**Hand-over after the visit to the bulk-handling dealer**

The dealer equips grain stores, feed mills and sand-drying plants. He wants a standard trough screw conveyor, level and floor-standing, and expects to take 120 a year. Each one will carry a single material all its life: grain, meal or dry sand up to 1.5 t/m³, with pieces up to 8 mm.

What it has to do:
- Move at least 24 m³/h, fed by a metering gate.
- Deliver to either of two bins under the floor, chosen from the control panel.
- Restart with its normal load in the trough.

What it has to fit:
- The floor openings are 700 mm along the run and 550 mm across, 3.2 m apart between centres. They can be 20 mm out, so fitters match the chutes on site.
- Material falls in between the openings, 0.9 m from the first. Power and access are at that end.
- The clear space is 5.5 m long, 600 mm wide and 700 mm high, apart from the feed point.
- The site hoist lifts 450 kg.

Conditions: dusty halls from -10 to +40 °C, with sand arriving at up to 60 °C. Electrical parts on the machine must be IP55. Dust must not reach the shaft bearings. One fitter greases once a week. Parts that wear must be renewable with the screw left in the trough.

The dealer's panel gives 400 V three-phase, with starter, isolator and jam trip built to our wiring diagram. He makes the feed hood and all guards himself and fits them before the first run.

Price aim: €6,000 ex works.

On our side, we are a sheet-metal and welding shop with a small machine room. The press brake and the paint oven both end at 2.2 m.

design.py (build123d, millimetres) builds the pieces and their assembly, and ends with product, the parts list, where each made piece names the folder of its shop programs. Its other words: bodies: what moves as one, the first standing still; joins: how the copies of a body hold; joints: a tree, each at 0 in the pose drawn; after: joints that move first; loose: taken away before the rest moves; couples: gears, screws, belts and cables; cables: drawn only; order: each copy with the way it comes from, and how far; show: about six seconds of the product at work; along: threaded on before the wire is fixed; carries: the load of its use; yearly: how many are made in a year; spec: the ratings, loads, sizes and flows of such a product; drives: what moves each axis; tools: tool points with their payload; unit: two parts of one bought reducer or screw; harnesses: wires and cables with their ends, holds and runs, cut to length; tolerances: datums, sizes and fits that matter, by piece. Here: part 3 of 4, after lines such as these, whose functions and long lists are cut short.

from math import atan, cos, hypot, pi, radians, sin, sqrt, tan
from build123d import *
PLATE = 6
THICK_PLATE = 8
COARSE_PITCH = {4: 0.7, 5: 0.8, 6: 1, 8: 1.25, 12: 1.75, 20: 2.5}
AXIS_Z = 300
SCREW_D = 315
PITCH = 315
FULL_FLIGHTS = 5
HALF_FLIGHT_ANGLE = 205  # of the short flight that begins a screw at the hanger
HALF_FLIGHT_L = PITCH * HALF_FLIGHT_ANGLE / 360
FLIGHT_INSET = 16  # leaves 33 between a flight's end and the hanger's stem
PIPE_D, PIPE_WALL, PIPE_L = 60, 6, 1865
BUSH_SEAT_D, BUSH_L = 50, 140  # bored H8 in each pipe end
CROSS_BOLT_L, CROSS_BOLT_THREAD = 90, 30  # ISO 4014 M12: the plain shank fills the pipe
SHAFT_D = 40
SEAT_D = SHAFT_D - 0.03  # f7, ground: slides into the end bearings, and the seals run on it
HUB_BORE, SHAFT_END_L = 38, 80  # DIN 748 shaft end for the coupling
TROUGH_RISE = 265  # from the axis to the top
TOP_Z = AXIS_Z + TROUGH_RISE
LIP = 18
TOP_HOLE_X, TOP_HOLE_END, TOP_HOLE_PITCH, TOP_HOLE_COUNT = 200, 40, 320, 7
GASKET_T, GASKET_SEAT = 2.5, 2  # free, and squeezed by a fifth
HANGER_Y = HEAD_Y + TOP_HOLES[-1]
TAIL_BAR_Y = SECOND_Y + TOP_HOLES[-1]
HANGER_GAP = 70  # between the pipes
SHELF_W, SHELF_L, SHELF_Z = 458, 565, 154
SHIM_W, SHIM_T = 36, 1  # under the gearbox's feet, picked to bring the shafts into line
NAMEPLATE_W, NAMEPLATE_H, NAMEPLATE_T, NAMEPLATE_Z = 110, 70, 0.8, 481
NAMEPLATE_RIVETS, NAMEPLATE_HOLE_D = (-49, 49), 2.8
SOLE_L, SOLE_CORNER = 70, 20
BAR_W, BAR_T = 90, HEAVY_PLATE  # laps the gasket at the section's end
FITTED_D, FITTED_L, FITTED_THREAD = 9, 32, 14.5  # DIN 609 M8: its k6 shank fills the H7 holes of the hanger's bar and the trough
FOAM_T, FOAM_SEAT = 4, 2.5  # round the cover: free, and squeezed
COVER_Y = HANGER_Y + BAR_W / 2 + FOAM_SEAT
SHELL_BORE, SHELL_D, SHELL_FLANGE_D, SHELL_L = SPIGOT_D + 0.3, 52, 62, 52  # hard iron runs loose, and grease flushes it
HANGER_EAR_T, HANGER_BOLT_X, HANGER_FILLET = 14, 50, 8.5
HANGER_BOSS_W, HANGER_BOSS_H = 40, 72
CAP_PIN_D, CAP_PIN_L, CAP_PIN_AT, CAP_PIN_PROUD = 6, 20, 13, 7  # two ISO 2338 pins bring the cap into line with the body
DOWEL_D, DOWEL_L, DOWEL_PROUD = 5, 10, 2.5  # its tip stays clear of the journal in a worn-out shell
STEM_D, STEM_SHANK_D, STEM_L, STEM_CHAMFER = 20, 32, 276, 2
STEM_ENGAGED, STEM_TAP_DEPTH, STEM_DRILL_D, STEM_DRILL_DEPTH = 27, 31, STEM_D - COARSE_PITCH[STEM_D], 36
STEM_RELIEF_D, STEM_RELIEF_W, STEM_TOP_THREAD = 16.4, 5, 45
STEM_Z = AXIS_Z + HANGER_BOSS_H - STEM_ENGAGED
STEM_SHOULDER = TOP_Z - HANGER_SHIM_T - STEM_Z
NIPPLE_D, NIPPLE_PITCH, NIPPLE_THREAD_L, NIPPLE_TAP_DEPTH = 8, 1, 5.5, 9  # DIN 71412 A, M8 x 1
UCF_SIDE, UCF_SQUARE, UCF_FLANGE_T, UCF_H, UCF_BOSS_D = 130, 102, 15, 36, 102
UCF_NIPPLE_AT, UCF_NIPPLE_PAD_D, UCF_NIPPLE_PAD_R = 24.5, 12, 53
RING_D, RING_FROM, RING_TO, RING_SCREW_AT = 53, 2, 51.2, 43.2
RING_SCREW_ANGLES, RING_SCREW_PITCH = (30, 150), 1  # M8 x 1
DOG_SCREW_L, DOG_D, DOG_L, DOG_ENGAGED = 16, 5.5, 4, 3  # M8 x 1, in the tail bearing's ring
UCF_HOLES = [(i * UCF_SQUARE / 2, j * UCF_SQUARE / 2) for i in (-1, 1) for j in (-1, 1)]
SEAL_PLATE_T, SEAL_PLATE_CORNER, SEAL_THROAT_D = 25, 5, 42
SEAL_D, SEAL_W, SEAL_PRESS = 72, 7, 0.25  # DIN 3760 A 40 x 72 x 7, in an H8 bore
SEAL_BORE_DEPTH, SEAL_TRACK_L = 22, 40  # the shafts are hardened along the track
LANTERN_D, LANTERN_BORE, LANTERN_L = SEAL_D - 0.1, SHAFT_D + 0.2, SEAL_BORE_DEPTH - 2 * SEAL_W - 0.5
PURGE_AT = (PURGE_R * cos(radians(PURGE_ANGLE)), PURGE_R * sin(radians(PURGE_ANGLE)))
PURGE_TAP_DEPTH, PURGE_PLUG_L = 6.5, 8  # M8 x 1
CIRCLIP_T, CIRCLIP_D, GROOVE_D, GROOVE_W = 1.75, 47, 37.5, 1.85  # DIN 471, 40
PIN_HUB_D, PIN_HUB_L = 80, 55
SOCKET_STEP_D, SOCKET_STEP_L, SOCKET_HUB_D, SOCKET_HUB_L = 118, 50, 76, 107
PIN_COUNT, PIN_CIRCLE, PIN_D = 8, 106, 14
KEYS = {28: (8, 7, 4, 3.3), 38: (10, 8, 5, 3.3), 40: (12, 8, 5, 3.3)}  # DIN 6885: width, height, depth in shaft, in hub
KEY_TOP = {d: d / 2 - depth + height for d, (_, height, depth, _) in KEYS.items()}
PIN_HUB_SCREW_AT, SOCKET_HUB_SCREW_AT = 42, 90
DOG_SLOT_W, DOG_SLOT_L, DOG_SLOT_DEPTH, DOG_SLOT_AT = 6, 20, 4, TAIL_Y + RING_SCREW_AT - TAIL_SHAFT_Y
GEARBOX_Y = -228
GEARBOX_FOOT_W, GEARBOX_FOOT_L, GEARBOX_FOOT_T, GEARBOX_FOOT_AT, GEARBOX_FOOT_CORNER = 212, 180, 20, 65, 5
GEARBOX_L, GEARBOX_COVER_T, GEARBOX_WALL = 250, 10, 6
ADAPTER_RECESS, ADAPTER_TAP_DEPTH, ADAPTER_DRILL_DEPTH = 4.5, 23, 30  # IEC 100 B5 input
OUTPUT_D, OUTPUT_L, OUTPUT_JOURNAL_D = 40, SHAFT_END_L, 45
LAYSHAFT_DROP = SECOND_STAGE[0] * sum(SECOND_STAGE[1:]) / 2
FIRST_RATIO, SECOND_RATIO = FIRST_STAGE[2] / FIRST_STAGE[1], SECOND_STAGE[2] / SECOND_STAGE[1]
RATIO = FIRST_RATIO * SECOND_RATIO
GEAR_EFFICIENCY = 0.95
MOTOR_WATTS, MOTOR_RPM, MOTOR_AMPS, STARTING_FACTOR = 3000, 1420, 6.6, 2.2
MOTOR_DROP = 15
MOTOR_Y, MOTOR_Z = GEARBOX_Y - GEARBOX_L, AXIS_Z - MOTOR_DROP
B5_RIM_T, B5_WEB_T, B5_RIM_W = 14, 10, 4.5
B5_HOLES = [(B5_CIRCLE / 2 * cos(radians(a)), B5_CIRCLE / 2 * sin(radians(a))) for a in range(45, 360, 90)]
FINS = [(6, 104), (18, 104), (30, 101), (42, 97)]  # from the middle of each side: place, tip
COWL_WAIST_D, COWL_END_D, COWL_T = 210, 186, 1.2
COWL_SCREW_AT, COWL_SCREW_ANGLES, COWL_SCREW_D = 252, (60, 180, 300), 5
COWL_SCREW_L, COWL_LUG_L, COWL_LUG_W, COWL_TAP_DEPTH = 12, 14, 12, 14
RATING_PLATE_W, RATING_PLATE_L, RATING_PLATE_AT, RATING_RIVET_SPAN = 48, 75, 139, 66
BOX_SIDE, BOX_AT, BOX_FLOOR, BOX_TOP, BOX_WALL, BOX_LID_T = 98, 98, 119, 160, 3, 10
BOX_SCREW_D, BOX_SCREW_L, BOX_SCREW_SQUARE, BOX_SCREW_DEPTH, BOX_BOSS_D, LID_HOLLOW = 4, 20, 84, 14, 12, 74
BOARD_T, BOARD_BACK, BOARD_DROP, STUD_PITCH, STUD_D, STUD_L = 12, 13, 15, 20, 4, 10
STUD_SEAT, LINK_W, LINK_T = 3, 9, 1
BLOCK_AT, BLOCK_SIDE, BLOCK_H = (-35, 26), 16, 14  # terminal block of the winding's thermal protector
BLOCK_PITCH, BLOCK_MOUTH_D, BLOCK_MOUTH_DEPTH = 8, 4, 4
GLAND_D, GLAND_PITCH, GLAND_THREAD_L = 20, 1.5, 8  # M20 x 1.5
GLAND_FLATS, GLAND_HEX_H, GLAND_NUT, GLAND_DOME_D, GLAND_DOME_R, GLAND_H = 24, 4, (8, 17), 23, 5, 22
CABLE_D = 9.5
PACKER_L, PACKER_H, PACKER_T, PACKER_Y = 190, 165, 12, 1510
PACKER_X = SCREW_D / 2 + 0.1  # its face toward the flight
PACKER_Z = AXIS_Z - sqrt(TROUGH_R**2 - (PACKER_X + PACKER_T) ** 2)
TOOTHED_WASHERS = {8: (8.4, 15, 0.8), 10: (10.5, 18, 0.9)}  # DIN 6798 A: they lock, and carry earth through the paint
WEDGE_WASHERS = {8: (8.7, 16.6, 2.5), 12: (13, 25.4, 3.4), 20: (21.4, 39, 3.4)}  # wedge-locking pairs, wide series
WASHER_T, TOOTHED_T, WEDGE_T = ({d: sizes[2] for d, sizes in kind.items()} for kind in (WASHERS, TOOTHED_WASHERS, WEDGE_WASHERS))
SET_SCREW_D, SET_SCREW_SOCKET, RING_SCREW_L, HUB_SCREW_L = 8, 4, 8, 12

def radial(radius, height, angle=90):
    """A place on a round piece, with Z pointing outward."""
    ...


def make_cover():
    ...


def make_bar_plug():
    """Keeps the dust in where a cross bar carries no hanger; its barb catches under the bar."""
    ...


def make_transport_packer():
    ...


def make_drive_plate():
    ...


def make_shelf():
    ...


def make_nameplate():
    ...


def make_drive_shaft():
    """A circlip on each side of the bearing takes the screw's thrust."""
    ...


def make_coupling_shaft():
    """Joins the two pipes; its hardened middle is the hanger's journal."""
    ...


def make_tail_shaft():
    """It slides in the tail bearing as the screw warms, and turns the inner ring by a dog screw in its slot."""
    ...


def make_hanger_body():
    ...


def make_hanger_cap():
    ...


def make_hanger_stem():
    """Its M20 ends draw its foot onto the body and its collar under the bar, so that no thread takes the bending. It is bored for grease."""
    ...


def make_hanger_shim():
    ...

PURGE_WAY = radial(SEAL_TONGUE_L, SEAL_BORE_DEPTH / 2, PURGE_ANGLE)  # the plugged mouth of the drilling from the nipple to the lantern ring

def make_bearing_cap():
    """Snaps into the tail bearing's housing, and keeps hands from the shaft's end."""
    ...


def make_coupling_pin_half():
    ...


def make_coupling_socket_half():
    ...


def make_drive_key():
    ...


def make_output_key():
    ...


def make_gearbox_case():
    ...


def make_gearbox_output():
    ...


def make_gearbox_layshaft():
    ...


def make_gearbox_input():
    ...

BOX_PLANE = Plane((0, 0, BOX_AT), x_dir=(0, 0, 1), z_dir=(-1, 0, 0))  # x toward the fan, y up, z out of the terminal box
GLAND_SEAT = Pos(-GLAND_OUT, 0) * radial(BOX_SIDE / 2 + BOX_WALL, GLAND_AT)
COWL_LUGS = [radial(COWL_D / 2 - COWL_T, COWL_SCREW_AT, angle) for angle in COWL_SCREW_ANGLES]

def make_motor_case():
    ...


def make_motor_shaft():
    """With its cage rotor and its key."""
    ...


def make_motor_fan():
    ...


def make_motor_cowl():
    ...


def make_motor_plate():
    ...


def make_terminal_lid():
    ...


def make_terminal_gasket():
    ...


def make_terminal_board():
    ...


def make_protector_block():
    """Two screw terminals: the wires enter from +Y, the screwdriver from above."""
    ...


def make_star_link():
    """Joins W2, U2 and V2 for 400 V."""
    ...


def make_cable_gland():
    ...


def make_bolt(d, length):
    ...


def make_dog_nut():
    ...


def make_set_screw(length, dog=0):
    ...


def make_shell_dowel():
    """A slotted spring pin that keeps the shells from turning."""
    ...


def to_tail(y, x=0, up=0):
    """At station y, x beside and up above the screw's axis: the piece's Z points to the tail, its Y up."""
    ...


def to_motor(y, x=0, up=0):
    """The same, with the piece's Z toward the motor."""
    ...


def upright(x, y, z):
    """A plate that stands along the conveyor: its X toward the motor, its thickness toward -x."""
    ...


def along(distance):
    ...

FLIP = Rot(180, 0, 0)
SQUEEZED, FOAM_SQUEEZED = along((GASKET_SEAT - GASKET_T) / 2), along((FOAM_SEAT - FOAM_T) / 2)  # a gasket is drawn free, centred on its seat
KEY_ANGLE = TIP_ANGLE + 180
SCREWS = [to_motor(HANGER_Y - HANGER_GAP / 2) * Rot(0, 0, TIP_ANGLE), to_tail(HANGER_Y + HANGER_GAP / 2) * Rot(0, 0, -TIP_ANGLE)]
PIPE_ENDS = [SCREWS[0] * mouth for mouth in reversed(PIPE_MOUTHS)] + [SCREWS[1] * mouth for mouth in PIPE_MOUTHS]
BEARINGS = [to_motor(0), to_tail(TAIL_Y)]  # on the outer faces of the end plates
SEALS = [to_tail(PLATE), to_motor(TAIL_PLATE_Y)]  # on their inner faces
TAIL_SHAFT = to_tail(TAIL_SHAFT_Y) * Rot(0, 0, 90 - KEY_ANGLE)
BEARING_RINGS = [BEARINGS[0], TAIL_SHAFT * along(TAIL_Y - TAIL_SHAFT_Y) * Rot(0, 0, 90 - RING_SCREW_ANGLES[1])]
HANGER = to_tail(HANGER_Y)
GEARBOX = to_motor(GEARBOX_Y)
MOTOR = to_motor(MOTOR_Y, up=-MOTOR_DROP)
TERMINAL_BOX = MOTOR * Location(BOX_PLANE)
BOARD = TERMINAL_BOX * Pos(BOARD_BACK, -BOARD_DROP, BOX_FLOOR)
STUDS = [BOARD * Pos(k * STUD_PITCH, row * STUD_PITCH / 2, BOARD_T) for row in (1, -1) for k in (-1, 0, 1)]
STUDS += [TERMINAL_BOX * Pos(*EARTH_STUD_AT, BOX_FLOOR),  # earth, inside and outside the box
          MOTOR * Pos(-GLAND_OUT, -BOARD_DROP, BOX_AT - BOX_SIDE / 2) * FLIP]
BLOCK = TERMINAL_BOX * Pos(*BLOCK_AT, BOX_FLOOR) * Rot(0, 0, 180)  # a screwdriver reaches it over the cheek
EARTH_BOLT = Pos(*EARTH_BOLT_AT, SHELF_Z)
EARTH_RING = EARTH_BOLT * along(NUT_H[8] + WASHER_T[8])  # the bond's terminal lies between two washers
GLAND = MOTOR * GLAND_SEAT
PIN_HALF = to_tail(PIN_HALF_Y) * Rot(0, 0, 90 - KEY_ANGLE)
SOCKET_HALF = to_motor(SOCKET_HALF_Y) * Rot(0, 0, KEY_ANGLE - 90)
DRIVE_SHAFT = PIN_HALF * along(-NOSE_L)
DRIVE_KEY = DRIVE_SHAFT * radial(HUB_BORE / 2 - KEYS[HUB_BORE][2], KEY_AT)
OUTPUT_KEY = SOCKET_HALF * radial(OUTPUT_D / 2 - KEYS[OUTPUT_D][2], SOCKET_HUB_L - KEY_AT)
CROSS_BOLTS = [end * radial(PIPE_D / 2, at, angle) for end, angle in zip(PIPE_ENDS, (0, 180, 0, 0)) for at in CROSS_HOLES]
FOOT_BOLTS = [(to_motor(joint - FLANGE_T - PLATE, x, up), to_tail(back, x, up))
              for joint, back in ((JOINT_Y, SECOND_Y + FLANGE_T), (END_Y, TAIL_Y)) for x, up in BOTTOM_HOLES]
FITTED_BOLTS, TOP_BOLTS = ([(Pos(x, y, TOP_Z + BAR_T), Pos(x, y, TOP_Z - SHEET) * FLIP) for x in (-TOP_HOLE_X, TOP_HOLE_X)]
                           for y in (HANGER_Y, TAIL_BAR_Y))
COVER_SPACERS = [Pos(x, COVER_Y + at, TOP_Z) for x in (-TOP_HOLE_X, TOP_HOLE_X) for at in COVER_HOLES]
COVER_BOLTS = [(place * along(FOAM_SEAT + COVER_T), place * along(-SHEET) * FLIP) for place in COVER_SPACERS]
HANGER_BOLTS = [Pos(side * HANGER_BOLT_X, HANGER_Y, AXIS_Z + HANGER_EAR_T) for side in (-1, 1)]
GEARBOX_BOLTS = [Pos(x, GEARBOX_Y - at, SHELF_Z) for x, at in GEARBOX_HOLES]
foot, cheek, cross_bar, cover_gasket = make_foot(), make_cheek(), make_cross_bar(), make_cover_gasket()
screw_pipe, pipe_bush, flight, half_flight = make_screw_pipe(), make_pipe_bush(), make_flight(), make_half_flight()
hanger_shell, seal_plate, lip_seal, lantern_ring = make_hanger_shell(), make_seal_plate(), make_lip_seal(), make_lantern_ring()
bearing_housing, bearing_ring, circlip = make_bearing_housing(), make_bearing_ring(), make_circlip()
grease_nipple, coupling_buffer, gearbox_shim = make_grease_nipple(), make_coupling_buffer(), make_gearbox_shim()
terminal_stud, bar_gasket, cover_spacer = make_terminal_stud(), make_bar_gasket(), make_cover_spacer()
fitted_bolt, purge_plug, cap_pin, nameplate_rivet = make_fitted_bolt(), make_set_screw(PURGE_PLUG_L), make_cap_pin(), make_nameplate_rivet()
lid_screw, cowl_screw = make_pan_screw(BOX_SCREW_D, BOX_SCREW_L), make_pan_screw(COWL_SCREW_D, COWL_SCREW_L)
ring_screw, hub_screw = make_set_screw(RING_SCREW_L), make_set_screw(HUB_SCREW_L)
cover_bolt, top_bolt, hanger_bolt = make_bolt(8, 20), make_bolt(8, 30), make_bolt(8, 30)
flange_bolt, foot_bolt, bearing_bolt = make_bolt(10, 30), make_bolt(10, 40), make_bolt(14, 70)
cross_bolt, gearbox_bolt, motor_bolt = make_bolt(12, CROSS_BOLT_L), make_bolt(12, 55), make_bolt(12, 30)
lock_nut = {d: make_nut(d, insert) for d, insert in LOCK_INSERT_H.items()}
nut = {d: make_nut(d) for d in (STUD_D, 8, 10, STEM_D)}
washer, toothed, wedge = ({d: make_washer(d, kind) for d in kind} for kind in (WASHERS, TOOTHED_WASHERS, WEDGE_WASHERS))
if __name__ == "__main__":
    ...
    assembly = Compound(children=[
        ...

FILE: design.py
        *[seat * toothed[10] for seats in FOOT_BOLTS for seat in seats],  # Foot washer
        *[back * along(TOOTHED_T[10]) * nut[10] for _, back in FOOT_BOLTS],  # Foot nut

        *[Pos(0, y, TOP_Z) * cross_bar for y in (HANGER_Y, TAIL_BAR_Y)],  # Cross bar
        Pos(0, TAIL_BAR_Y, TOP_Z + BAR_T) * make_bar_plug(),  # Bar plug-1
        *[Pos(side * TOP_HOLE_X, COVER_Y, TOP_Z) * FOAM_SQUEEZED * cover_gasket for side in (-1, 1)],  # Cover gasket
        to_tail(HANGER_Y + BAR_W / 2, up=TROUGH_RISE) * bar_gasket,  # Bar gasket-1
        to_motor(TAIL_BAR_Y - BAR_W / 2, up=TROUGH_RISE) * bar_gasket,  # Bar gasket-2
        *[place * cover_spacer for place in COVER_SPACERS],  # Cover spacer
        Pos(0, COVER_Y, TOP_Z + FOAM_SEAT) * make_cover(),  # Cover-1
        *[head * fitted_bolt for head, _ in FITTED_BOLTS],  # Fitted bolt
        *[back * toothed[8] for _, back in FITTED_BOLTS],  # Fitted bolt washer
        *[back * along(TOOTHED_T[8]) * nut[8] for _, back in FITTED_BOLTS],  # Fitted bolt nut
        *[head * along(TOOTHED_T[8]) * top_bolt for head, _ in TOP_BOLTS],  # Top bolt
        *[seat * toothed[8] for seats in TOP_BOLTS for seat in seats],  # Top washer
        *[back * along(TOOTHED_T[8]) * nut[8] for _, back in TOP_BOLTS],  # Top nut
        *[head * along(TOOTHED_T[8]) * cover_bolt for head, _ in COVER_BOLTS],  # Cover bolt
        *[seat * toothed[8] for seats in COVER_BOLTS for seat in seats],  # Cover washer
        *[back * along(TOOTHED_T[8]) * nut[8] for _, back in COVER_BOLTS],  # Cover nut

        to_tail(0) * make_drive_plate(),  # Drive plate-1
        *[upright(x, 0, 0) * cheek for x in (-SHELF_W / 2, SHELF_W / 2 + PLATE)],  # Cheek
        Pos(0, 0, SHELF_Z - THICK_PLATE) * make_shelf(),  # Shelf-1
        to_motor(0, up=NAMEPLATE_Z - AXIS_Z) * make_nameplate(),  # Nameplate-1
        *[to_motor(-NAMEPLATE_T, x, NAMEPLATE_Z - AXIS_Z) * nameplate_rivet for x in NAMEPLATE_RIVETS],  # Nameplate rivet
        EARTH_BOLT * along(-THICK_PLATE) * FLIP * make_bolt(8, 30),  # Earth bolt-1
        *[place * nut[8] for place in (EARTH_BOLT, EARTH_RING * along(LINK_T + WASHER_T[8]))],  # Earth nut
        *[EARTH_RING * along(z) * washer[8] for z in (-WASHER_T[8], LINK_T)],  # Earth washer

        *[s * screw_pipe for s in SCREWS],  # Screw pipe
        *[end * pipe_bush for end in PIPE_ENDS],  # Pipe bush
        *[s * along(FLIGHT_INSET + HALF_FLIGHT_L + k * PITCH) * Rot(0, 0, -HALF_FLIGHT_ANGLE) * flight
          for s in SCREWS for k in range(FULL_FLIGHTS)],  # Flight
        *[s * along(FLIGHT_INSET) * half_flight for s in SCREWS],  # Half flight
        DRIVE_SHAFT * make_drive_shaft(),  # Drive shaft-1
        SCREWS[1] * along(-HANGER_GAP - BUSH_L) * make_coupling_shaft(),  # Coupling shaft-1
        TAIL_SHAFT * make_tail_shaft(),  # Tail shaft-1
        *[place * cross_bolt for place in CROSS_BOLTS],  # Cross bolt
        *[place * along(-PIPE_D) * FLIP * washer[12] for place in CROSS_BOLTS],  # Cross washer
        *[place * along(-PIPE_D - WASHER_T[12]) * FLIP * lock_nut[12] for place in CROSS_BOLTS],  # Cross nut
        upright(-PACKER_X, PACKER_Y, PACKER_Z) * make_transport_packer(),  # Transport packer-1

        HANGER * make_hanger_body(),  # Hanger body-1
        HANGER * FLIP * make_hanger_cap(),  # Hanger cap-1
        *[place * hanger_shell for place in (HANGER, HANGER * FLIP)],  # Hanger shell
        HANGER * radial(SHELL_D / 2 - DOWEL_PROUD, 0, 270) * make_shell_dowel(),  # Shell dowel-1
        *[place * Pos(0, CAP_PIN_AT, CAP_PIN_PROUD - CAP_PIN_L - HANGER_EAR_T) * cap_pin for place in HANGER_BOLTS],  # Cap pin
        *[place * wedge[8] for place in HANGER_BOLTS],  # Hanger washer
        *[place * along(WEDGE_T[8]) * hanger_bolt for place in HANGER_BOLTS],  # Hanger bolt
        Pos(0, HANGER_Y, STEM_Z) * make_hanger_stem(),  # Hanger stem-1
        Pos(0, HANGER_Y, STEM_Z + STEM_SHOULDER) * make_hanger_shim(),  # Hanger shim-1
        Pos(0, HANGER_Y, TOP_Z + BAR_T + WEDGE_T[STEM_D]) * nut[STEM_D],  # Stem nut-1
        Pos(0, HANGER_Y, TOP_Z + BAR_T) * wedge[STEM_D],  # Stem washer-1

        *[b * bearing_housing for b in BEARINGS],  # Bearing housing
        *[b * bearing_ring for b in BEARING_RINGS],  # Bearing ring
        *[BEARINGS[0] * radial(SEAT_D / 2 + RING_SCREW_L, RING_SCREW_AT, a) * ring_screw for a in RING_SCREW_ANGLES],  # Ring set screw
        TAIL_SHAFT * radial(SHAFT_D / 2 - DOG_ENGAGED + DOG_SCREW_L, DOG_SLOT_AT) * make_set_screw(DOG_SCREW_L, DOG_L),  # Dog screw-1
        TAIL_SHAFT * radial(RING_D / 2, DOG_SLOT_AT) * Rot(0, 0, 90) * make_dog_nut(),  # Dog nut-1
        BEARINGS[1] * make_bearing_cap(),  # Bearing cap-1
        *[BEARINGS[0] * along(at) * circlip for at in (RING_FROM - CIRCLIP_T, RING_TO)],  # Circlip
        *[seal * seal_plate for seal in SEALS],  # Seal plate
        *[seal * along(z) * lip_seal for seal in SEALS for z in (SEAL_BORE_DEPTH - SEAL_W, 0)],  # Lip seal
        *[seal * along((SEAL_BORE_DEPTH - LANTERN_L) / 2) * lantern_ring for seal in SEALS],  # Lantern ring
        *[seal * PURGE_WAY * purge_plug for seal in SEALS],  # Grease plug
        *[b * Pos(x, y, -PLATE - SEAL_PLATE_T) * FLIP * bearing_bolt for b in BEARINGS for x, y in UCF_HOLES],  # Bearing bolt
        *[b * Pos(x, y, UCF_FLANGE_T) * washer[14] for b in BEARINGS for x, y in UCF_HOLES],  # Bearing washer
        *[b * Pos(x, y, UCF_FLANGE_T + WASHER_T[14]) * lock_nut[14] for b in BEARINGS for x, y in UCF_HOLES],  # Bearing nut
        *[b * radial(UCF_NIPPLE_PAD_R, UCF_NIPPLE_AT) * grease_nipple for b in BEARINGS],  # Grease nipple
        Pos(0, HANGER_Y, STEM_Z + STEM_L) * grease_nipple,  # Grease nipple-3
        *[seal * Pos(*PURGE_AT) * FLIP * grease_nipple for seal in SEALS],  # Seal nipple

        PIN_HALF * make_coupling_pin_half(),  # Coupling pin half-1
        SOCKET_HALF * make_coupling_socket_half(),  # Coupling socket half-1
        *[SOCKET_HALF * place * coupling_buffer for place in PolarLocations(PIN_CIRCLE / 2, PIN_COUNT)],  # Coupling buffer
        DRIVE_KEY * make_drive_key(),  # Drive key-1
        OUTPUT_KEY * make_output_key(),  # Output key-1
        PIN_HALF * radial(KEY_TOP[HUB_BORE] + HUB_SCREW_L, PIN_HUB_SCREW_AT) * hub_screw,  # Hub set screw-1
        SOCKET_HALF * radial(KEY_TOP[OUTPUT_D] + HUB_SCREW_L, SOCKET_HUB_SCREW_AT) * hub_screw,  # Hub set screw-2

        GEARBOX * make_gearbox_case(),  # Gearbox case-1
        GEARBOX * Rot(0, 0, KEY_ANGLE - 90) * make_gearbox_output(),  # Gearbox output-1
        GEARBOX * Pos(0, -LAYSHAFT_DROP) * make_gearbox_layshaft(),  # Gearbox layshaft-1
        GEARBOX * Pos(0, -MOTOR_DROP) * make_gearbox_input(),  # Gearbox input-1
        *[Pos(0, GEARBOX_Y - GEARBOX_FOOT_AT, SHELF_Z) * Rot(0, 0, turn) * gearbox_shim for turn in (180, 0)],  # Gearbox shim
        *[place * along(SHIM_T + GEARBOX_FOOT_T + WASHER_T[12]) * gearbox_bolt for place in GEARBOX_BOLTS],  # Gearbox bolt
        *[place * along(z) * washer[12] for z in (SHIM_T + GEARBOX_FOOT_T, -THICK_PLATE - WASHER_T[12]) for place in GEARBOX_BOLTS],  # Gearbox washer
        *[place * along(-THICK_PLATE - WASHER_T[12]) * FLIP * lock_nut[12] for place in GEARBOX_BOLTS],  # Gearbox nut

        MOTOR * make_motor_case(),  # Motor case-1
        MOTOR * make_motor_shaft(),  # Motor shaft-1
        MOTOR * make_motor_fan(),  # Motor fan-1
        MOTOR * make_motor_cowl(),  # Motor cowl-1
        *[MOTOR * lug * along(COWL_T) * cowl_screw for lug in COWL_LUGS],  # Cowl screw
        MOTOR * Pos(-FINS[0][0], 0) * radial(FINS[0][1], RATING_PLATE_AT) * make_motor_plate(),  # Motor plate-1
        *[MOTOR * Pos(x, y, B5_WEB_T) * wedge[12] for x, y in B5_HOLES],  # Motor washer
        *[MOTOR * Pos(x, y, B5_WEB_T + WEDGE_T[12]) * motor_bolt for x, y in B5_HOLES],  # Motor bolt
        BOARD * make_terminal_board(),  # Terminal board-1
        BLOCK * make_protector_block(),  # Protector block-1
        *[place * terminal_stud for place in STUDS],  # Terminal stud
        STUDS[4] * along(STUD_SEAT) * make_star_link(),  # Star link-1
        *[place * along(STUD_SEAT + LINK_T) * nut[STUD_D] for place in STUDS],  # Terminal nut
        TERMINAL_BOX * along(BOX_TOP) * SQUEEZED * make_terminal_gasket(),  # Terminal gasket-1
        TERMINAL_BOX * along(BOX_TOP + GASKET_SEAT) * make_terminal_lid(),  # Terminal lid-1
        *[TERMINAL_BOX * along(BOX_TOP + BOX_LID_T) * place * lid_screw
          for place in GridLocations(BOX_SCREW_SQUARE, BOX_SCREW_SQUARE, 2, 2)],  # Lid screw
        GLAND * make_cable_gland(),  # Cable gland-1
    ])


# ======== Product

UP, DOWN, TAILWARD, MOTORWARD, LEFT, RIGHT = [0, 0, 1], [0, 0, -1], [0, 1, 0], [0, -1, 0], [-1, 0, 0], [1, 0, 0]
KEY_SIDE = [cos(radians(KEY_ANGLE)), 0, sin(radians(KEY_ANGLE))]
SCREW_RPM = MOTOR_RPM / RATIO
SCREW_TORQUE = round(MOTOR_WATTS * GEAR_EFFICIENCY / (SCREW_RPM * pi / 30))  # N m
# At that torque the load bears on the flights at three quarters of their radius, and lies banked up the rising side
LOAD_R, FRICTION_ANGLE, BANK_ANGLE = 0.75 * SCREW_D / 2, 30, 30
FLIGHT_FORCE = 1000 * SCREW_TORQUE / LOAD_R  # N, round the axis
THRUST = round(FLIGHT_FORCE / tan(atan(PITCH / (2 * pi * LOAD_R)) + radians(FRICTION_ANGLE)), -2)
HANGER_FORCE = round(5 / 8 * FLIGHT_FORCE, -2)  # the middle one of three bearings

STEEL, SHAFT_STEEL, STEM_STEEL, STAINLESS = "mild steel S235", "steel C45", "alloy steel 42CrMo4", "stainless steel 304"
BAR_STEEL, ALUMINIUM, RUBBER, ACETAL = "structural steel S355", "aluminium 5052-H32", "rubber EPDM", "acetal (POM)"
HARD_IRON = "ductile iron GJS-600"  # hardened
FOAM = "foam"  # soft closed-cell EPDM sponge
GREY, BLUE, ORANGE, SILVER = "#d3d7dc paint", "#0a55a5 paint", "#f4510c paint", "#bcc5cd paint"
MOTOR_UNIT = "three-phase motor IEC 100L B5, 3 kW, 400 V, 6.6 A, 1420 rpm, IP55"
# Against the motor's 456 N m at the screw, the gearbox has a service factor of 1.8 and the coupling of 2
GEARBOX_UNIT = "inline helical gearbox in cast iron, two stages, ratio 23.81, 820 N m, shaft 40 x 80, IEC 100 B5 input"
COUPLING_UNIT = "steel pin coupling 146 with polyurethane buffers, 900 N m, 1800 at peak, bores 38 and 40"
BEARING_UNIT = "flange ball bearing unit UCF 208"
CORES = [("L1", "U1", "brown", MOTOR_AMPS), ("L2", "V1", "black", MOTOR_AMPS), ("L3", "W1", "grey", MOTOR_AMPS),
         ("PE", "earth", "green-yellow", 0), ("TB1", "TB1", "red", 0.5), ("TB2", "TB2", "white", 0.5)]


def copies(name, first, last=None):
    """Name-1 to Name-first, or Name-first to Name-last."""
    return [f"{name}-{k}" for k in (range(first, last + 1) if last else range(1, first + 1))]


def made(name, material, finish, **more):
    return {name: {"folder": name.lower().replace(" ", "_"), "material": material, "finish": finish, **more}}


def bought(what, material, finish, grams, **more):
    return {"bought": what, "material": material, "finish": finish, "grams": grams, **more}


def lock_washer(d, kind):
    bore, outside, thick = kind[d]
    name = "toothed lock washer DIN 6798 A" if kind is TOOTHED_WASHERS else "wedge-locking washer pair"
    return {"bought": f"{name} {bore} x {outside} x {thick}", "material": "spring steel", "finish": "zinc steel"}


def thread(place, d, pitch, length, male=False):
    """A thread from a place, down its Z."""
    return {"male": male, "d": d, "pitch": pitch, "from": list(place.position), "to": list((place * along(-length)).position)}


def outward(angle):
    """Away from the axis, anticlockwise from the right as seen from the motor."""
    return [cos(radians(angle)), 0, sin(radians(angle))]


def put(names, way, travel):
    return {"put": [names] if isinstance(names, str) else names, "from": way, "travel": travel}


def bolted(kind, first, last, way, travel):
    """Bolts from one side, then washers and nuts from the other."""
    back = [-v for v in way]
    return [put(copies(f"{kind} bolt", first, last), way, travel),
            put(copies(f"{kind} washer", first, last), back, 25), put(copies(f"{kind} nut", first, last), back, 25)]


def housing_bolted(kind, first, last, way, aside=None):
    """The same with a washer under each head too. At the middle joint, washers and nuts come in from aside."""
    washers, nuts = copies(f"{kind} washer", 2 * first - 1, 2 * last), copies(f"{kind} nut", first, last)
    back = {"path": [[0, 0, -LIP] if way == UP else [0, SOLE_L, 0], aside]} if aside else {"from": [-v for v in way], "travel": 25}
    return [put(washers[::2], way, 25), put(copies(f"{kind} bolt", first, last), way, 45), {"put": washers[1::2], **back}, {"put": nuts, **back}]


def cross_bolted(first, aside):
    """Washers and nuts go down between the flights, on the side that these leave open."""
    head_side = Plane(CROSS_BOLTS[first - 1]).z_dir
    path = [list(-(CROSS_BOLT_THREAD + 10) * head_side), [aside, 0, 0], [0, 0, 400]]
    return [put(copies("Cross bolt", first, first + 1), list(head_side), CROSS_BOLT_L + 5),
            *({"put": copies(name, first, first + 1), "path": path} for name in ("Cross washer", "Cross nut"))]


def seal_steps(n, outer_side):
    """The seal plate of end n is filled on the bench."""
    return {"group": f"seal {n}", "steps": [
        {"put": [f"Seal plate-{n}"]}, put(f"Grease plug-{n}", list(Plane(SEALS[n - 1] * PURGE_WAY).z_dir), 20),
        *(put(piece, outer_side, 30) for piece in (f"Lip seal-{2 * n - 1}", f"Lantern ring-{n}", f"Lip seal-{2 * n}"))]}


def flights_of(n):
    """Of screw n, from the hanger."""
    return [f"Half flight-{n}", *copies("Flight", (n - 1) * FULL_FLIGHTS + 1, n * FULL_FLIGHTS)]


def section_welds(n):
    """MIG fillets; the beads are left off here and on all weldments"""
    sides, ends = copies("Spout side", 2 * n - 1, 2 * n), copies("Spout end", 2 * n - 1, 2 * n)
    return [*([piece, f"Trough-{n}", "weld"] for piece in copies("End flange", 2 * n - 1, 2 * n) + sides + ends),
            *([side, end, "weld"] for side in sides for end in ends),
            *([f"Spout flange-{n}", wall, "weld"] for wall in sides + ends)]


def screw_welds(n):
    """MIG: fillets on the pipe, butt welds from flight to flight, a vee and two plugs at each bush."""
    flights = flights_of(n)
    return [*([piece, f"Screw pipe-{n}", "weld"] for piece in flights + copies("Pipe bush", 2 * n - 1, 2 * n)),
            *([a, b, "weld"] for a, b in zip(flights, flights[1:]))]


def section_steps(n, outer_end, inner_end, first_side, second_side):
    a, b = 2 * n - 1, 2 * n
    return {"group": f"section {n}", "steps": [
        {"put": [f"Trough-{n}"]}, put(f"End flange-{a}", outer_end, 30), put(f"End flange-{b}", inner_end, 30),
        put(copies("Spout end", a, b), DOWN, 200), put(f"Spout side-{a}", first_side, 60), put(f"Spout side-{b}", second_side, 60),
        put(f"Spout flange-{n}", DOWN, 30)]}


def screw_steps(n, outer_end):
    return {"group": f"screw {n}", "steps": [
        {"put": [f"Screw pipe-{n}"]},
        put(f"Pipe bush-{2 * n - 1}", MOTORWARD, BUSH_L + 10), put(f"Pipe bush-{2 * n}", TAILWARD, BUSH_L + 10),
        *(put(piece, outer_end, PIPE_L - max(k - 0.5, 0) * PITCH + 10) for k, piece in enumerate(flights_of(n)))]}


def terminal(n, out=UP, row=LEFT):
    """A ring terminal on stud n."""
    return {"on": f"Terminal stud-{n}", "by": "ring M4", "at": list((STUDS[n - 1] * along(STUD_SEAT)).position), "out": out, "row": row}


def protector_terminal(side):
    mouth = BLOCK * Pos(side * BLOCK_PITCH / 2, BLOCK_SIDE / 2, BLOCK_H / 2)
    return {"on": "Protector block-1", "by": "ferrule", "at": list(mouth.position), "out": DOWN}


product = {
    "name": "Trough screw conveyor",
    "yearly": 120,
    "pieces": {
        **made("Trough", STEEL, GREY),
        **made("End flange", STEEL, GREY),
        **made("Spout side", STEEL, GREY),
        **made("Spout end", STEEL, GREY),
        **made("Spout flange", STEEL, GREY),
        **made("Tail plate", STEEL, GREY),
        **made("Cover", STEEL, GREY),
        **made("Flange gasket", RUBBER, "black rubber"),
        **made("Cover gasket", FOAM, "black rubber"),
        **made("Bar gasket", FOAM, "black rubber"),
        **made("Foot", STEEL, BLUE),
        **made("Cross bar", BAR_STEEL, "#f59440 paint"),
        **made("Drive plate", STEEL, BLUE),
        **made("Cheek", STEEL, BLUE),
        **made("Shelf", STEEL, BLUE),
        **made("Gearbox shim", STAINLESS, "stainless steel"),
        **made("Nameplate", ALUMINIUM, "aluminium"),
        **made("Screw pipe", STEEL, ORANGE),
        **made("Pipe bush", STEEL, ORANGE),
        **made("Flight", STEEL, ORANGE),
        **made("Half flight", STEEL, ORANGE),
        **made("Drive shaft", SHAFT_STEEL, "steel"),
        **made("Coupling shaft", SHAFT_STEEL, "steel"),
        **made("Tail shaft", SHAFT_STEEL, "steel"),

        **made("Hanger body", STEEL, "zinc steel", threads=[thread(radial(HANGER_BOSS_H, 0), STEM_D, COARSE_PITCH[STEM_D], STEM_TAP_DEPTH)]),
        **made("Hanger cap", STEEL, "zinc steel", threads=[
            thread(Pos(side * HANGER_BOLT_X, 0) * radial(HANGER_EAR_T, 0), 8, COARSE_PITCH[8], HANGER_EAR_T) for side in (-1, 1)]),
        **made("Hanger shell", HARD_IRON, "cast iron"),
        **made("Hanger stem", STEM_STEEL, "zinc steel", threads=[
            thread(FLIP, STEM_D, COARSE_PITCH[STEM_D], STEM_ENGAGED - STEM_RELIEF_W, male=True),
            thread(along(STEM_L), STEM_D, COARSE_PITCH[STEM_D], STEM_TOP_THREAD, male=True),
            thread(along(STEM_L), NIPPLE_D, NIPPLE_PITCH, NIPPLE_TAP_DEPTH)]),
        **made("Hanger shim", STAINLESS, "stainless steel"),
        **made("Seal plate", STEEL, "zinc steel", threads=[
            thread(PURGE_WAY, NIPPLE_D, NIPPLE_PITCH, NIPPLE_TAP_DEPTH), thread(Pos(*PURGE_AT) * FLIP, NIPPLE_D, NIPPLE_PITCH, PURGE_TAP_DEPTH)]),
        **made("Lantern ring", ACETAL, "white plastic"),
        **made("Transport packer", "plywood", "plywood"),

        "Motor case": bought(MOTOR_UNIT, "aluminium", SILVER, 15500, threads=[
            thread(GLAND_SEAT, GLAND_D, GLAND_PITCH, 2 * BOX_WALL),
            *(thread(lug, COWL_SCREW_D, COARSE_PITCH[COWL_SCREW_D], COWL_TAP_DEPTH) for lug in COWL_LUGS),
            *(thread(Location(BOX_PLANE.offset(BOX_TOP)) * place, BOX_SCREW_D, COARSE_PITCH[BOX_SCREW_D], BOX_SCREW_DEPTH)
              for place in GridLocations(BOX_SCREW_SQUARE, BOX_SCREW_SQUARE, 2, 2))]),
        "Motor shaft": bought(MOTOR_UNIT, "steel", "steel", 7500),
        "Motor fan": bought(MOTOR_UNIT, "PP", "white plastic", 100),
        "Motor cowl": bought(MOTOR_UNIT, "steel", SILVER, 700),
        "Motor plate": bought(MOTOR_UNIT, "aluminium", "#8cc4f0 paint", 7),
        "Terminal board": bought(MOTOR_UNIT, "bakelite", "black plastic", 40),
        "Terminal stud": bought(MOTOR_UNIT, "brass", "brass", 2, threads=[thread(along(STUD_L), STUD_D, COARSE_PITCH[4], STUD_L - STUD_SEAT, male=True)]),
        # Ordered with the motor; its three switches lie in the winding and only their block is drawn
        "Protector block": bought("thermal protector 150 C, normally closed, 250 V 2.5 A, on a two-way terminal block", "PA6", "white plastic", 5),
        "Star link": bought(MOTOR_UNIT, "brass", "brass", 3),
        "Terminal lid": bought("terminal box lid, supplied with the IEC 100 frame", "aluminium", SILVER, 130),
        "Terminal gasket": bought("terminal box gasket, supplied with the IEC 100 frame", "rubber NBR", "black rubber", 10),
        "Cable gland": bought("cable gland M20 x 1.5 for 6 to 12 mm, IP68", "PA6", "white plastic", 10,
                              threads=[thread(along(0), GLAND_D, GLAND_PITCH, GLAND_THREAD_L, male=True)]),
        # Its oil, bearings and seals count in its grams
        "Gearbox case": bought(GEARBOX_UNIT, "cast iron", SILVER, 22000, threads=[
            thread(Pos(x, y - MOTOR_DROP, GEARBOX_L), 12, COARSE_PITCH[12], ADAPTER_TAP_DEPTH) for x, y in B5_HOLES]),
        "Gearbox output": bought(GEARBOX_UNIT, "steel", "steel", 6200),
        "Gearbox layshaft": bought(GEARBOX_UNIT, "steel", "steel", 2500),
        "Gearbox input": bought(GEARBOX_UNIT, "steel", "steel", 1000),
        "Coupling pin half": bought(COUPLING_UNIT, SHAFT_STEEL, "#55514f paint", 5500, threads=[
            thread(radial(PIN_HUB_D / 2, PIN_HUB_SCREW_AT), SET_SCREW_D, COARSE_PITCH[8], (PIN_HUB_D - HUB_BORE) / 2 - KEYS[HUB_BORE][3])]),
        "Coupling socket half": bought(COUPLING_UNIT, SHAFT_STEEL, "#55514f paint", 5200, threads=[
            thread(radial(SOCKET_HUB_D / 2, SOCKET_HUB_SCREW_AT), SET_SCREW_D, COARSE_PITCH[8],
                   (SOCKET_HUB_D - OUTPUT_D) / 2 - KEYS[OUTPUT_D][3])]),
        "Coupling buffer": bought(COUPLING_UNIT, "rubber PU", "black rubber", 14),
        "Bearing housing": bought(BEARING_UNIT, "cast iron", "#8fb596 paint", 1550, threads=[
            thread(radial(UCF_NIPPLE_PAD_R, UCF_NIPPLE_AT), NIPPLE_D, NIPPLE_PITCH, NIPPLE_TAP_DEPTH)]),
        "Bearing ring": bought(BEARING_UNIT, "bearing steel 100Cr6", "steel", 350, threads=[
            thread(radial(RING_D / 2, RING_SCREW_AT, angle), SET_SCREW_D, RING_SCREW_PITCH, (RING_D - SHAFT_D) / 2) for angle in RING_SCREW_ANGLES]),
        "Bearing cap": bought("closed snap-in end cap for a 208 flange unit", "PP", "black plastic", 27),
        "Lip seal": bought("rotary shaft lip seal DIN 3760 A 40 x 72 x 7, NBR, with garter spring", "rubber NBR", "black rubber", 28),
        "Grease plug": bought("hexagon socket plug DIN 906 M8 x 1", "steel", "zinc steel", 2,  # its taper is left off
                              threads=[thread(along(0), NIPPLE_D, NIPPLE_PITCH, PURGE_PLUG_L, male=True)]),
        "Bar plug": bought("rubber blanking plug for a 22 mm hole", RUBBER, "black rubber", 2),
        "Circlip": bought("circlip DIN 471 40 x 1.75", "spring steel", "blackened steel", 6, flexible=True),
        **dict.fromkeys(("Grease nipple", "Seal nipple"), bought("grease nipple DIN 71412 A M8 x 1", "steel", "zinc steel", 4, threads=[
            thread(along(0), NIPPLE_D, NIPPLE_PITCH, NIPPLE_THREAD_L, male=True)])),
        "Drive key": bought("parallel key DIN 6885 A 10 x 8 x 70", SHAFT_STEEL, "steel", 43),
        "Output key": bought("parallel key DIN 6885 A 12 x 8 x 70", SHAFT_STEEL, "steel", 51),
        "Nameplate rivet": bought("grooved pin with round head ISO 8746 2.5 x 6", "steel", "zinc steel", 0.4),
        "Cap pin": {"bought": "ISO2338 6x20"},
        "Flange bolt": {"bought": "ISO4017 M10x30"},
        "Flange washer": lock_washer(10, TOOTHED_WASHERS),
        "Flange nut": {"bought": "ISO4032 M10"},
        "Foot bolt": {"bought": "ISO4017 M10x40"},
        "Foot washer": lock_washer(10, TOOTHED_WASHERS),
        "Foot nut": {"bought": "ISO4032 M10"},
        "Cover bolt": {"bought": "ISO4017 M8x20"},
        "Cover washer": lock_washer(8, TOOTHED_WASHERS),
        "Cover nut": {"bought": "ISO4032 M8"},
        "Cover spacer": bought("spacer washer 8.4 x 16 x 2.5", "steel", "zinc steel", 3),
        "Fitted bolt": bought("hexagon fit bolt DIN 609 M8 x 32, 8.8, shank 9 k6", "bolt steel 23MnB4", "zinc steel", 19, threads=[
            thread(along(FITTED_THREAD - FITTED_L), 8, COARSE_PITCH[8], FITTED_THREAD, male=True)]),
        "Fitted bolt washer": lock_washer(8, TOOTHED_WASHERS),
        "Fitted bolt nut": {"bought": "ISO4032 M8"},
        "Top bolt": {"bought": "ISO4017 M8x30"},
        "Top washer": lock_washer(8, TOOTHED_WASHERS),
        "Top nut": {"bought": "ISO4032 M8"},
        "Cross bolt": bought("hexagon bolt with shank, ISO 4014 M12 x 90, 8.8", "bolt steel 23MnB4", "zinc steel", 96, threads=[
            thread(along(CROSS_BOLT_THREAD - CROSS_BOLT_L), 12, COARSE_PITCH[12], CROSS_BOLT_THREAD, male=True)]),
        "Cross washer": {"bought": "ISO7089 M12"},
        "Cross nut": {"bought": "ISO7040 M12"},
        "Hanger bolt": {"bought": "ISO4017 M8x30"},
        "Hanger washer": lock_washer(8, WEDGE_WASHERS),
        "Shell dowel": bought("slotted spring pin ISO 8752 5 x 10", "spring steel", "blackened steel", 1),
        "Stem nut": {"bought": "ISO4032 M20"},
        "Stem washer": lock_washer(STEM_D, WEDGE_WASHERS),
        "Bearing bolt": {"bought": "ISO4017 M14x70"},
        "Bearing washer": {"bought": "ISO7089 M14"},
        "Bearing nut": {"bought": "ISO7040 M14"},
        "Ring set screw": bought("set screw M8 x 1, 8 long, supplied with the UC 208 insert", "steel", "blackened steel", 2, threads=[
            thread(along(0), SET_SCREW_D, RING_SCREW_PITCH, RING_SCREW_L, male=True)]),
        "Dog screw": bought("set screw M8 x 1, 16 long, with a dog point as ISO 4028", "steel", "blackened steel", 4, threads=[
            thread(along(0), SET_SCREW_D, RING_SCREW_PITCH, DOG_SCREW_L - DOG_L, male=True)]),
        "Dog nut": {"bought": "ISO4035 M8x1"},
        "Hub set screw": {"bought": "ISO4026 M8x12"},  # all set screws go in with thread locker
        "Gearbox bolt": {"bought": "ISO4017 M12x55"},
        "Gearbox washer": {"bought": "ISO7089 M12"},
        "Gearbox nut": {"bought": "ISO7040 M12"},
        "Motor bolt": {"bought": "ISO4017 M12x30"},
        "Motor washer": lock_washer(12, WEDGE_WASHERS),
        "Terminal nut": {"bought": "ISO4032 M4"},
        "Earth bolt": {"bought": "ISO4017 M8x30"},
        "Earth washer": {"bought": "ISO7089 M8"},
        "Earth nut": {"bought": "ISO4032 M8"},
        "Cowl screw": {"bought": "ISO7045 M5x12"},
        "Lid screw": {"bought": "ISO7045 M4x20"},
    },
    "bodies": {
        "frame": ["Trough-1"],
        # The coupling's buffers give a little, and the tail shaft slides 7 each way in its ring; all is one body
        "screw": [*copies("Screw pipe", 2), *copies("Pipe bush", 4), *flights_of(1), *flights_of(2),
                  "Drive shaft-1", "Coupling shaft-1", "Tail shaft-1",
                  *copies("Cross bolt", 8), *copies("Cross washer", 8), *copies("Cross nut", 8),
                  *copies("Bearing ring", 2), *copies("Ring set screw", 2), *copies("Circlip", 2), "Dog screw-1", "Dog nut-1",
                  "Coupling pin half-1", "Coupling socket half-1", *copies("Coupling buffer", PIN_COUNT),
                  "Drive key-1", "Output key-1", *copies("Hub set screw", 2), "Gearbox output-1"],
        "layshaft": ["Gearbox layshaft-1"],
        "rotor": ["Motor shaft-1", "Motor fan-1", "Gearbox input-1"],
        "packer": ["Transport packer-1"],
    },
    "joins": [
        *section_welds(1), *section_welds(2), *screw_welds(1), *screw_welds(2),
        ["Shelf-1", "Drive plate-1", "weld"],
        *([side, other, "weld"] for side in copies("Cheek", 2) for other in ("Drive plate-1", "Shelf-1")),
        ["Nameplate-1", "Drive plate-1", "glue"],
        *([strip, "Trough-2", "glue"] for strip in copies("Cover gasket", 2)),
        *([f"Bar gasket-{n}", f"Cross bar-{n}", "glue"] for n in (1, 2)),
        *([f"Pipe bush-{n}", f"Screw pipe-{(n + 1) // 2}", "press"] for n in range(1, 5)),
        *([pin, "Hanger cap-1", "press"] for pin in copies("Cap pin", 2)),
        *([rivet, "Drive plate-1", "press"] for rivet in copies("Nameplate rivet", 2)),
        ["Shell dowel-1", "Hanger cap-1", "press"],  # sprung in by 0.4 and drawn as fitted
        ["Protector block-1", "Motor case-1", "glue"],
        ["Bar plug-1", "Cross bar-2", "snap"],
        ["Bearing cap-1", "Bearing housing-2", "snap"],
    ],
    # The pins' holes are drilled and reamed through both halves at once, and these stay a pair
    "tolerances": {"together": [["Hanger body", "Hanger cap"]]},
    "joints": [
        {"name": "screw", "type": "hinge", "on": "frame", "moves": "screw", "at": [0, 0, AXIS_Z], "axis": MOTORWARD},
        {"name": "layshaft", "type": "hinge", "on": "frame", "moves": "layshaft", "at": [0, GEARBOX_Y, AXIS_Z - LAYSHAFT_DROP],
         "axis": MOTORWARD},
        {"name": "rotor", "type": "hinge", "on": "frame", "moves": "rotor", "at": [0, MOTOR_Y, MOTOR_Z], "axis": MOTORWARD},
        {"name": "packer", "type": "slide", "on": "frame", "moves": "packer", "at": [-PACKER_X, PACKER_Y, PACKER_Z], "axis": UP,
         "range": [0, 320], "loose": True},
    ],
    "couples": [
        {"follows": "layshaft", "drive": "screw", "ratio": -SECOND_RATIO, "between": ["Gearbox layshaft-1", "Gearbox output-1"], "unit": True},
        {"follows": "rotor", "drive": "layshaft", "ratio": -FIRST_RATIO, "between": ["Gearbox input-1", "Gearbox layshaft-1"], "unit": True},
    ],
    "drives": [{"joint": "screw", "by": ["Motor case-1", "Motor shaft-1"], "rated": SCREW_TORQUE,
                "peak": round(STARTING_FACTOR * SCREW_TORQUE), "speed": round(6 * SCREW_RPM), "brake": False}],
    "tools": [{"on": f"Screw pipe-{n}", "at": list((s * along(PIPE_L / 2)).position), "payload_kg": 75} for n, s in enumerate(SCREWS, 1)],
    "carries": [{"on": copies("Trough", 2), "newtons": 1500}],
    # Supply: 400 V, 50 Hz, three phases and earth, 6.6 A, from the plant's reversing starter, which stands apart with its
    # lockable isolator, motor breaker, emergency stop and a current relay that stops a jammed screw. The motor is the only
    # load: its 6 x 1.5 mm2 cable passes the gland and ends in rings on U1, V1, W1 and the earth stud; the star link closes the
    # windings. Two cores lead the contactors' coil circuit through the winding's thermal protector, TB1 to TB2. A 4 mm2 lead bonds
    # the bracket, and the toothed washers of the housing's bolts carry that earth on to troughs, feet, bars, cover and tail plate.
    "harnesses": [{
        "name": "Motor supply", "after": "Cable gland-1",
        "ends": {"plant": {"by": "open", "at": list((GLAND * along(GLAND_H + 8)).position), "out": DOWN},
                 "jacket": {"by": "strip", "at": list((GLAND * along(-12)).position), "along": DOWN},
                 "U1": terminal(1), "V1": terminal(2), "W1": terminal(3), "earth": terminal(7, TAILWARD),
                 "TB1": protector_terminal(-1), "TB2": protector_terminal(1)},
        "holds": {"gland": {"by": "Cable gland-1", "at": list((GLAND * along(GLAND_H / 2)).position), "along": DOWN}},
        "runs": [["plant", 19, "gland", 23, "jacket"],
                 ["jacket", 41, "U1"], ["jacket", 54, "V1"], ["jacket", 75, "W1"], ["jacket", 90, "earth"],
                 ["jacket", 80, "TB1"], ["jacket", 80, "TB2"]],
        "cables": [{"kind": "6x1.5 cable", "d": CABLE_D, "from": "plant", "to": "jacket",
                    "cores": [[net, str(pin), str(pin), colour, amps] for pin, (net, _, colour, amps) in enumerate(CORES, 1)]}],
        "wires": [[net, f"jacket.{pin}", f"{end}.1", f"1.5 mm2 {colour}", amps] for pin, (net, end, colour, amps) in enumerate(CORES, 1)],
    }, {
        "name": "Frame bond", "after": "Cable gland-1",
        "ends": {"motor": terminal(8, DOWN, TAILWARD),
                 "frame": {"on": "Earth bolt-1", "by": "ring M8", "at": list(EARTH_RING.position), "out": MOTORWARD, "row": UP}},
        "runs": [["motor", 125, "frame"]],
        "wires": [["PE", "motor.1", "frame.1", "4 mm2 green-yellow"]],
    }],
    "order": [
        section_steps(1, MOTORWARD, TAILWARD, LEFT, RIGHT), section_steps(2, TAILWARD, MOTORWARD, RIGHT, LEFT),
        screw_steps(1, MOTORWARD), screw_steps(2, TAILWARD),
        {"group": "bracket", "steps": [
            {"put": ["Drive plate-1"]}, put("Shelf-1", MOTORWARD, 30), put("Cheek-1", LEFT, 40), put("Cheek-2", RIGHT, 40)]},

        # Trough
        {"put": ["@section 1"]}, put("Flange gasket-2", TAILWARD, 30), put("@section 2", TAILWARD, 50),
        *housing_bolted("Flange", 12, 14, MOTORWARD, [-100, 0, 0]), *housing_bolted("Flange", 15, 17, MOTORWARD, [100, 0, 0]),
        put("Foot-1", MOTORWARD, 100), *housing_bolted("Foot", 1, 5, MOTORWARD, [0, 0, -230]),
        put("Flange gasket-1", MOTORWARD, 30), put("@bracket", MOTORWARD, 50), *housing_bolted("Flange", 1, 11, MOTORWARD),

        # Drive shaft and its bearing
        {"group": "drive bearing", "steps": [
            {"put": ["Drive shaft-1"]}, put("Circlip-1", MOTORWARD, 145), put(["Bearing housing-1", "Bearing ring-1"], MOTORWARD, 145),
            put("Circlip-2", MOTORWARD, 95),
            *(put(f"Ring set screw-{n}", outward(a), 20) for n, a in enumerate(RING_SCREW_ANGLES, 1)),
            put("Grease nipple-1", UP, 20), put("Drive key-1", KEY_SIDE, 20)]},
        seal_steps(1, MOTORWARD), put("@drive bearing", MOTORWARD, 225), put("@seal 1", TAILWARD, 215),
        *bolted("Bearing", 1, 4, TAILWARD, 75), put("Seal nipple-1", MOTORWARD, 20),

        # Screws
        {"put": ["@screw 1"], "path": [[0, BUSH_L + 10, 0], [0, 0, 450]]}, *cross_bolted(1, 110),
        put("Coupling shaft-1", TAILWARD, BUSH_L + 10), *cross_bolted(3, 20),
        {"put": ["@screw 2"], "path": [[0, BUSH_L + 10, 0], [0, 0, 450]]}, *cross_bolted(5, 20),
        put("Tail shaft-1", TAILWARD, BUSH_L + 155), *cross_bolted(7, -50),
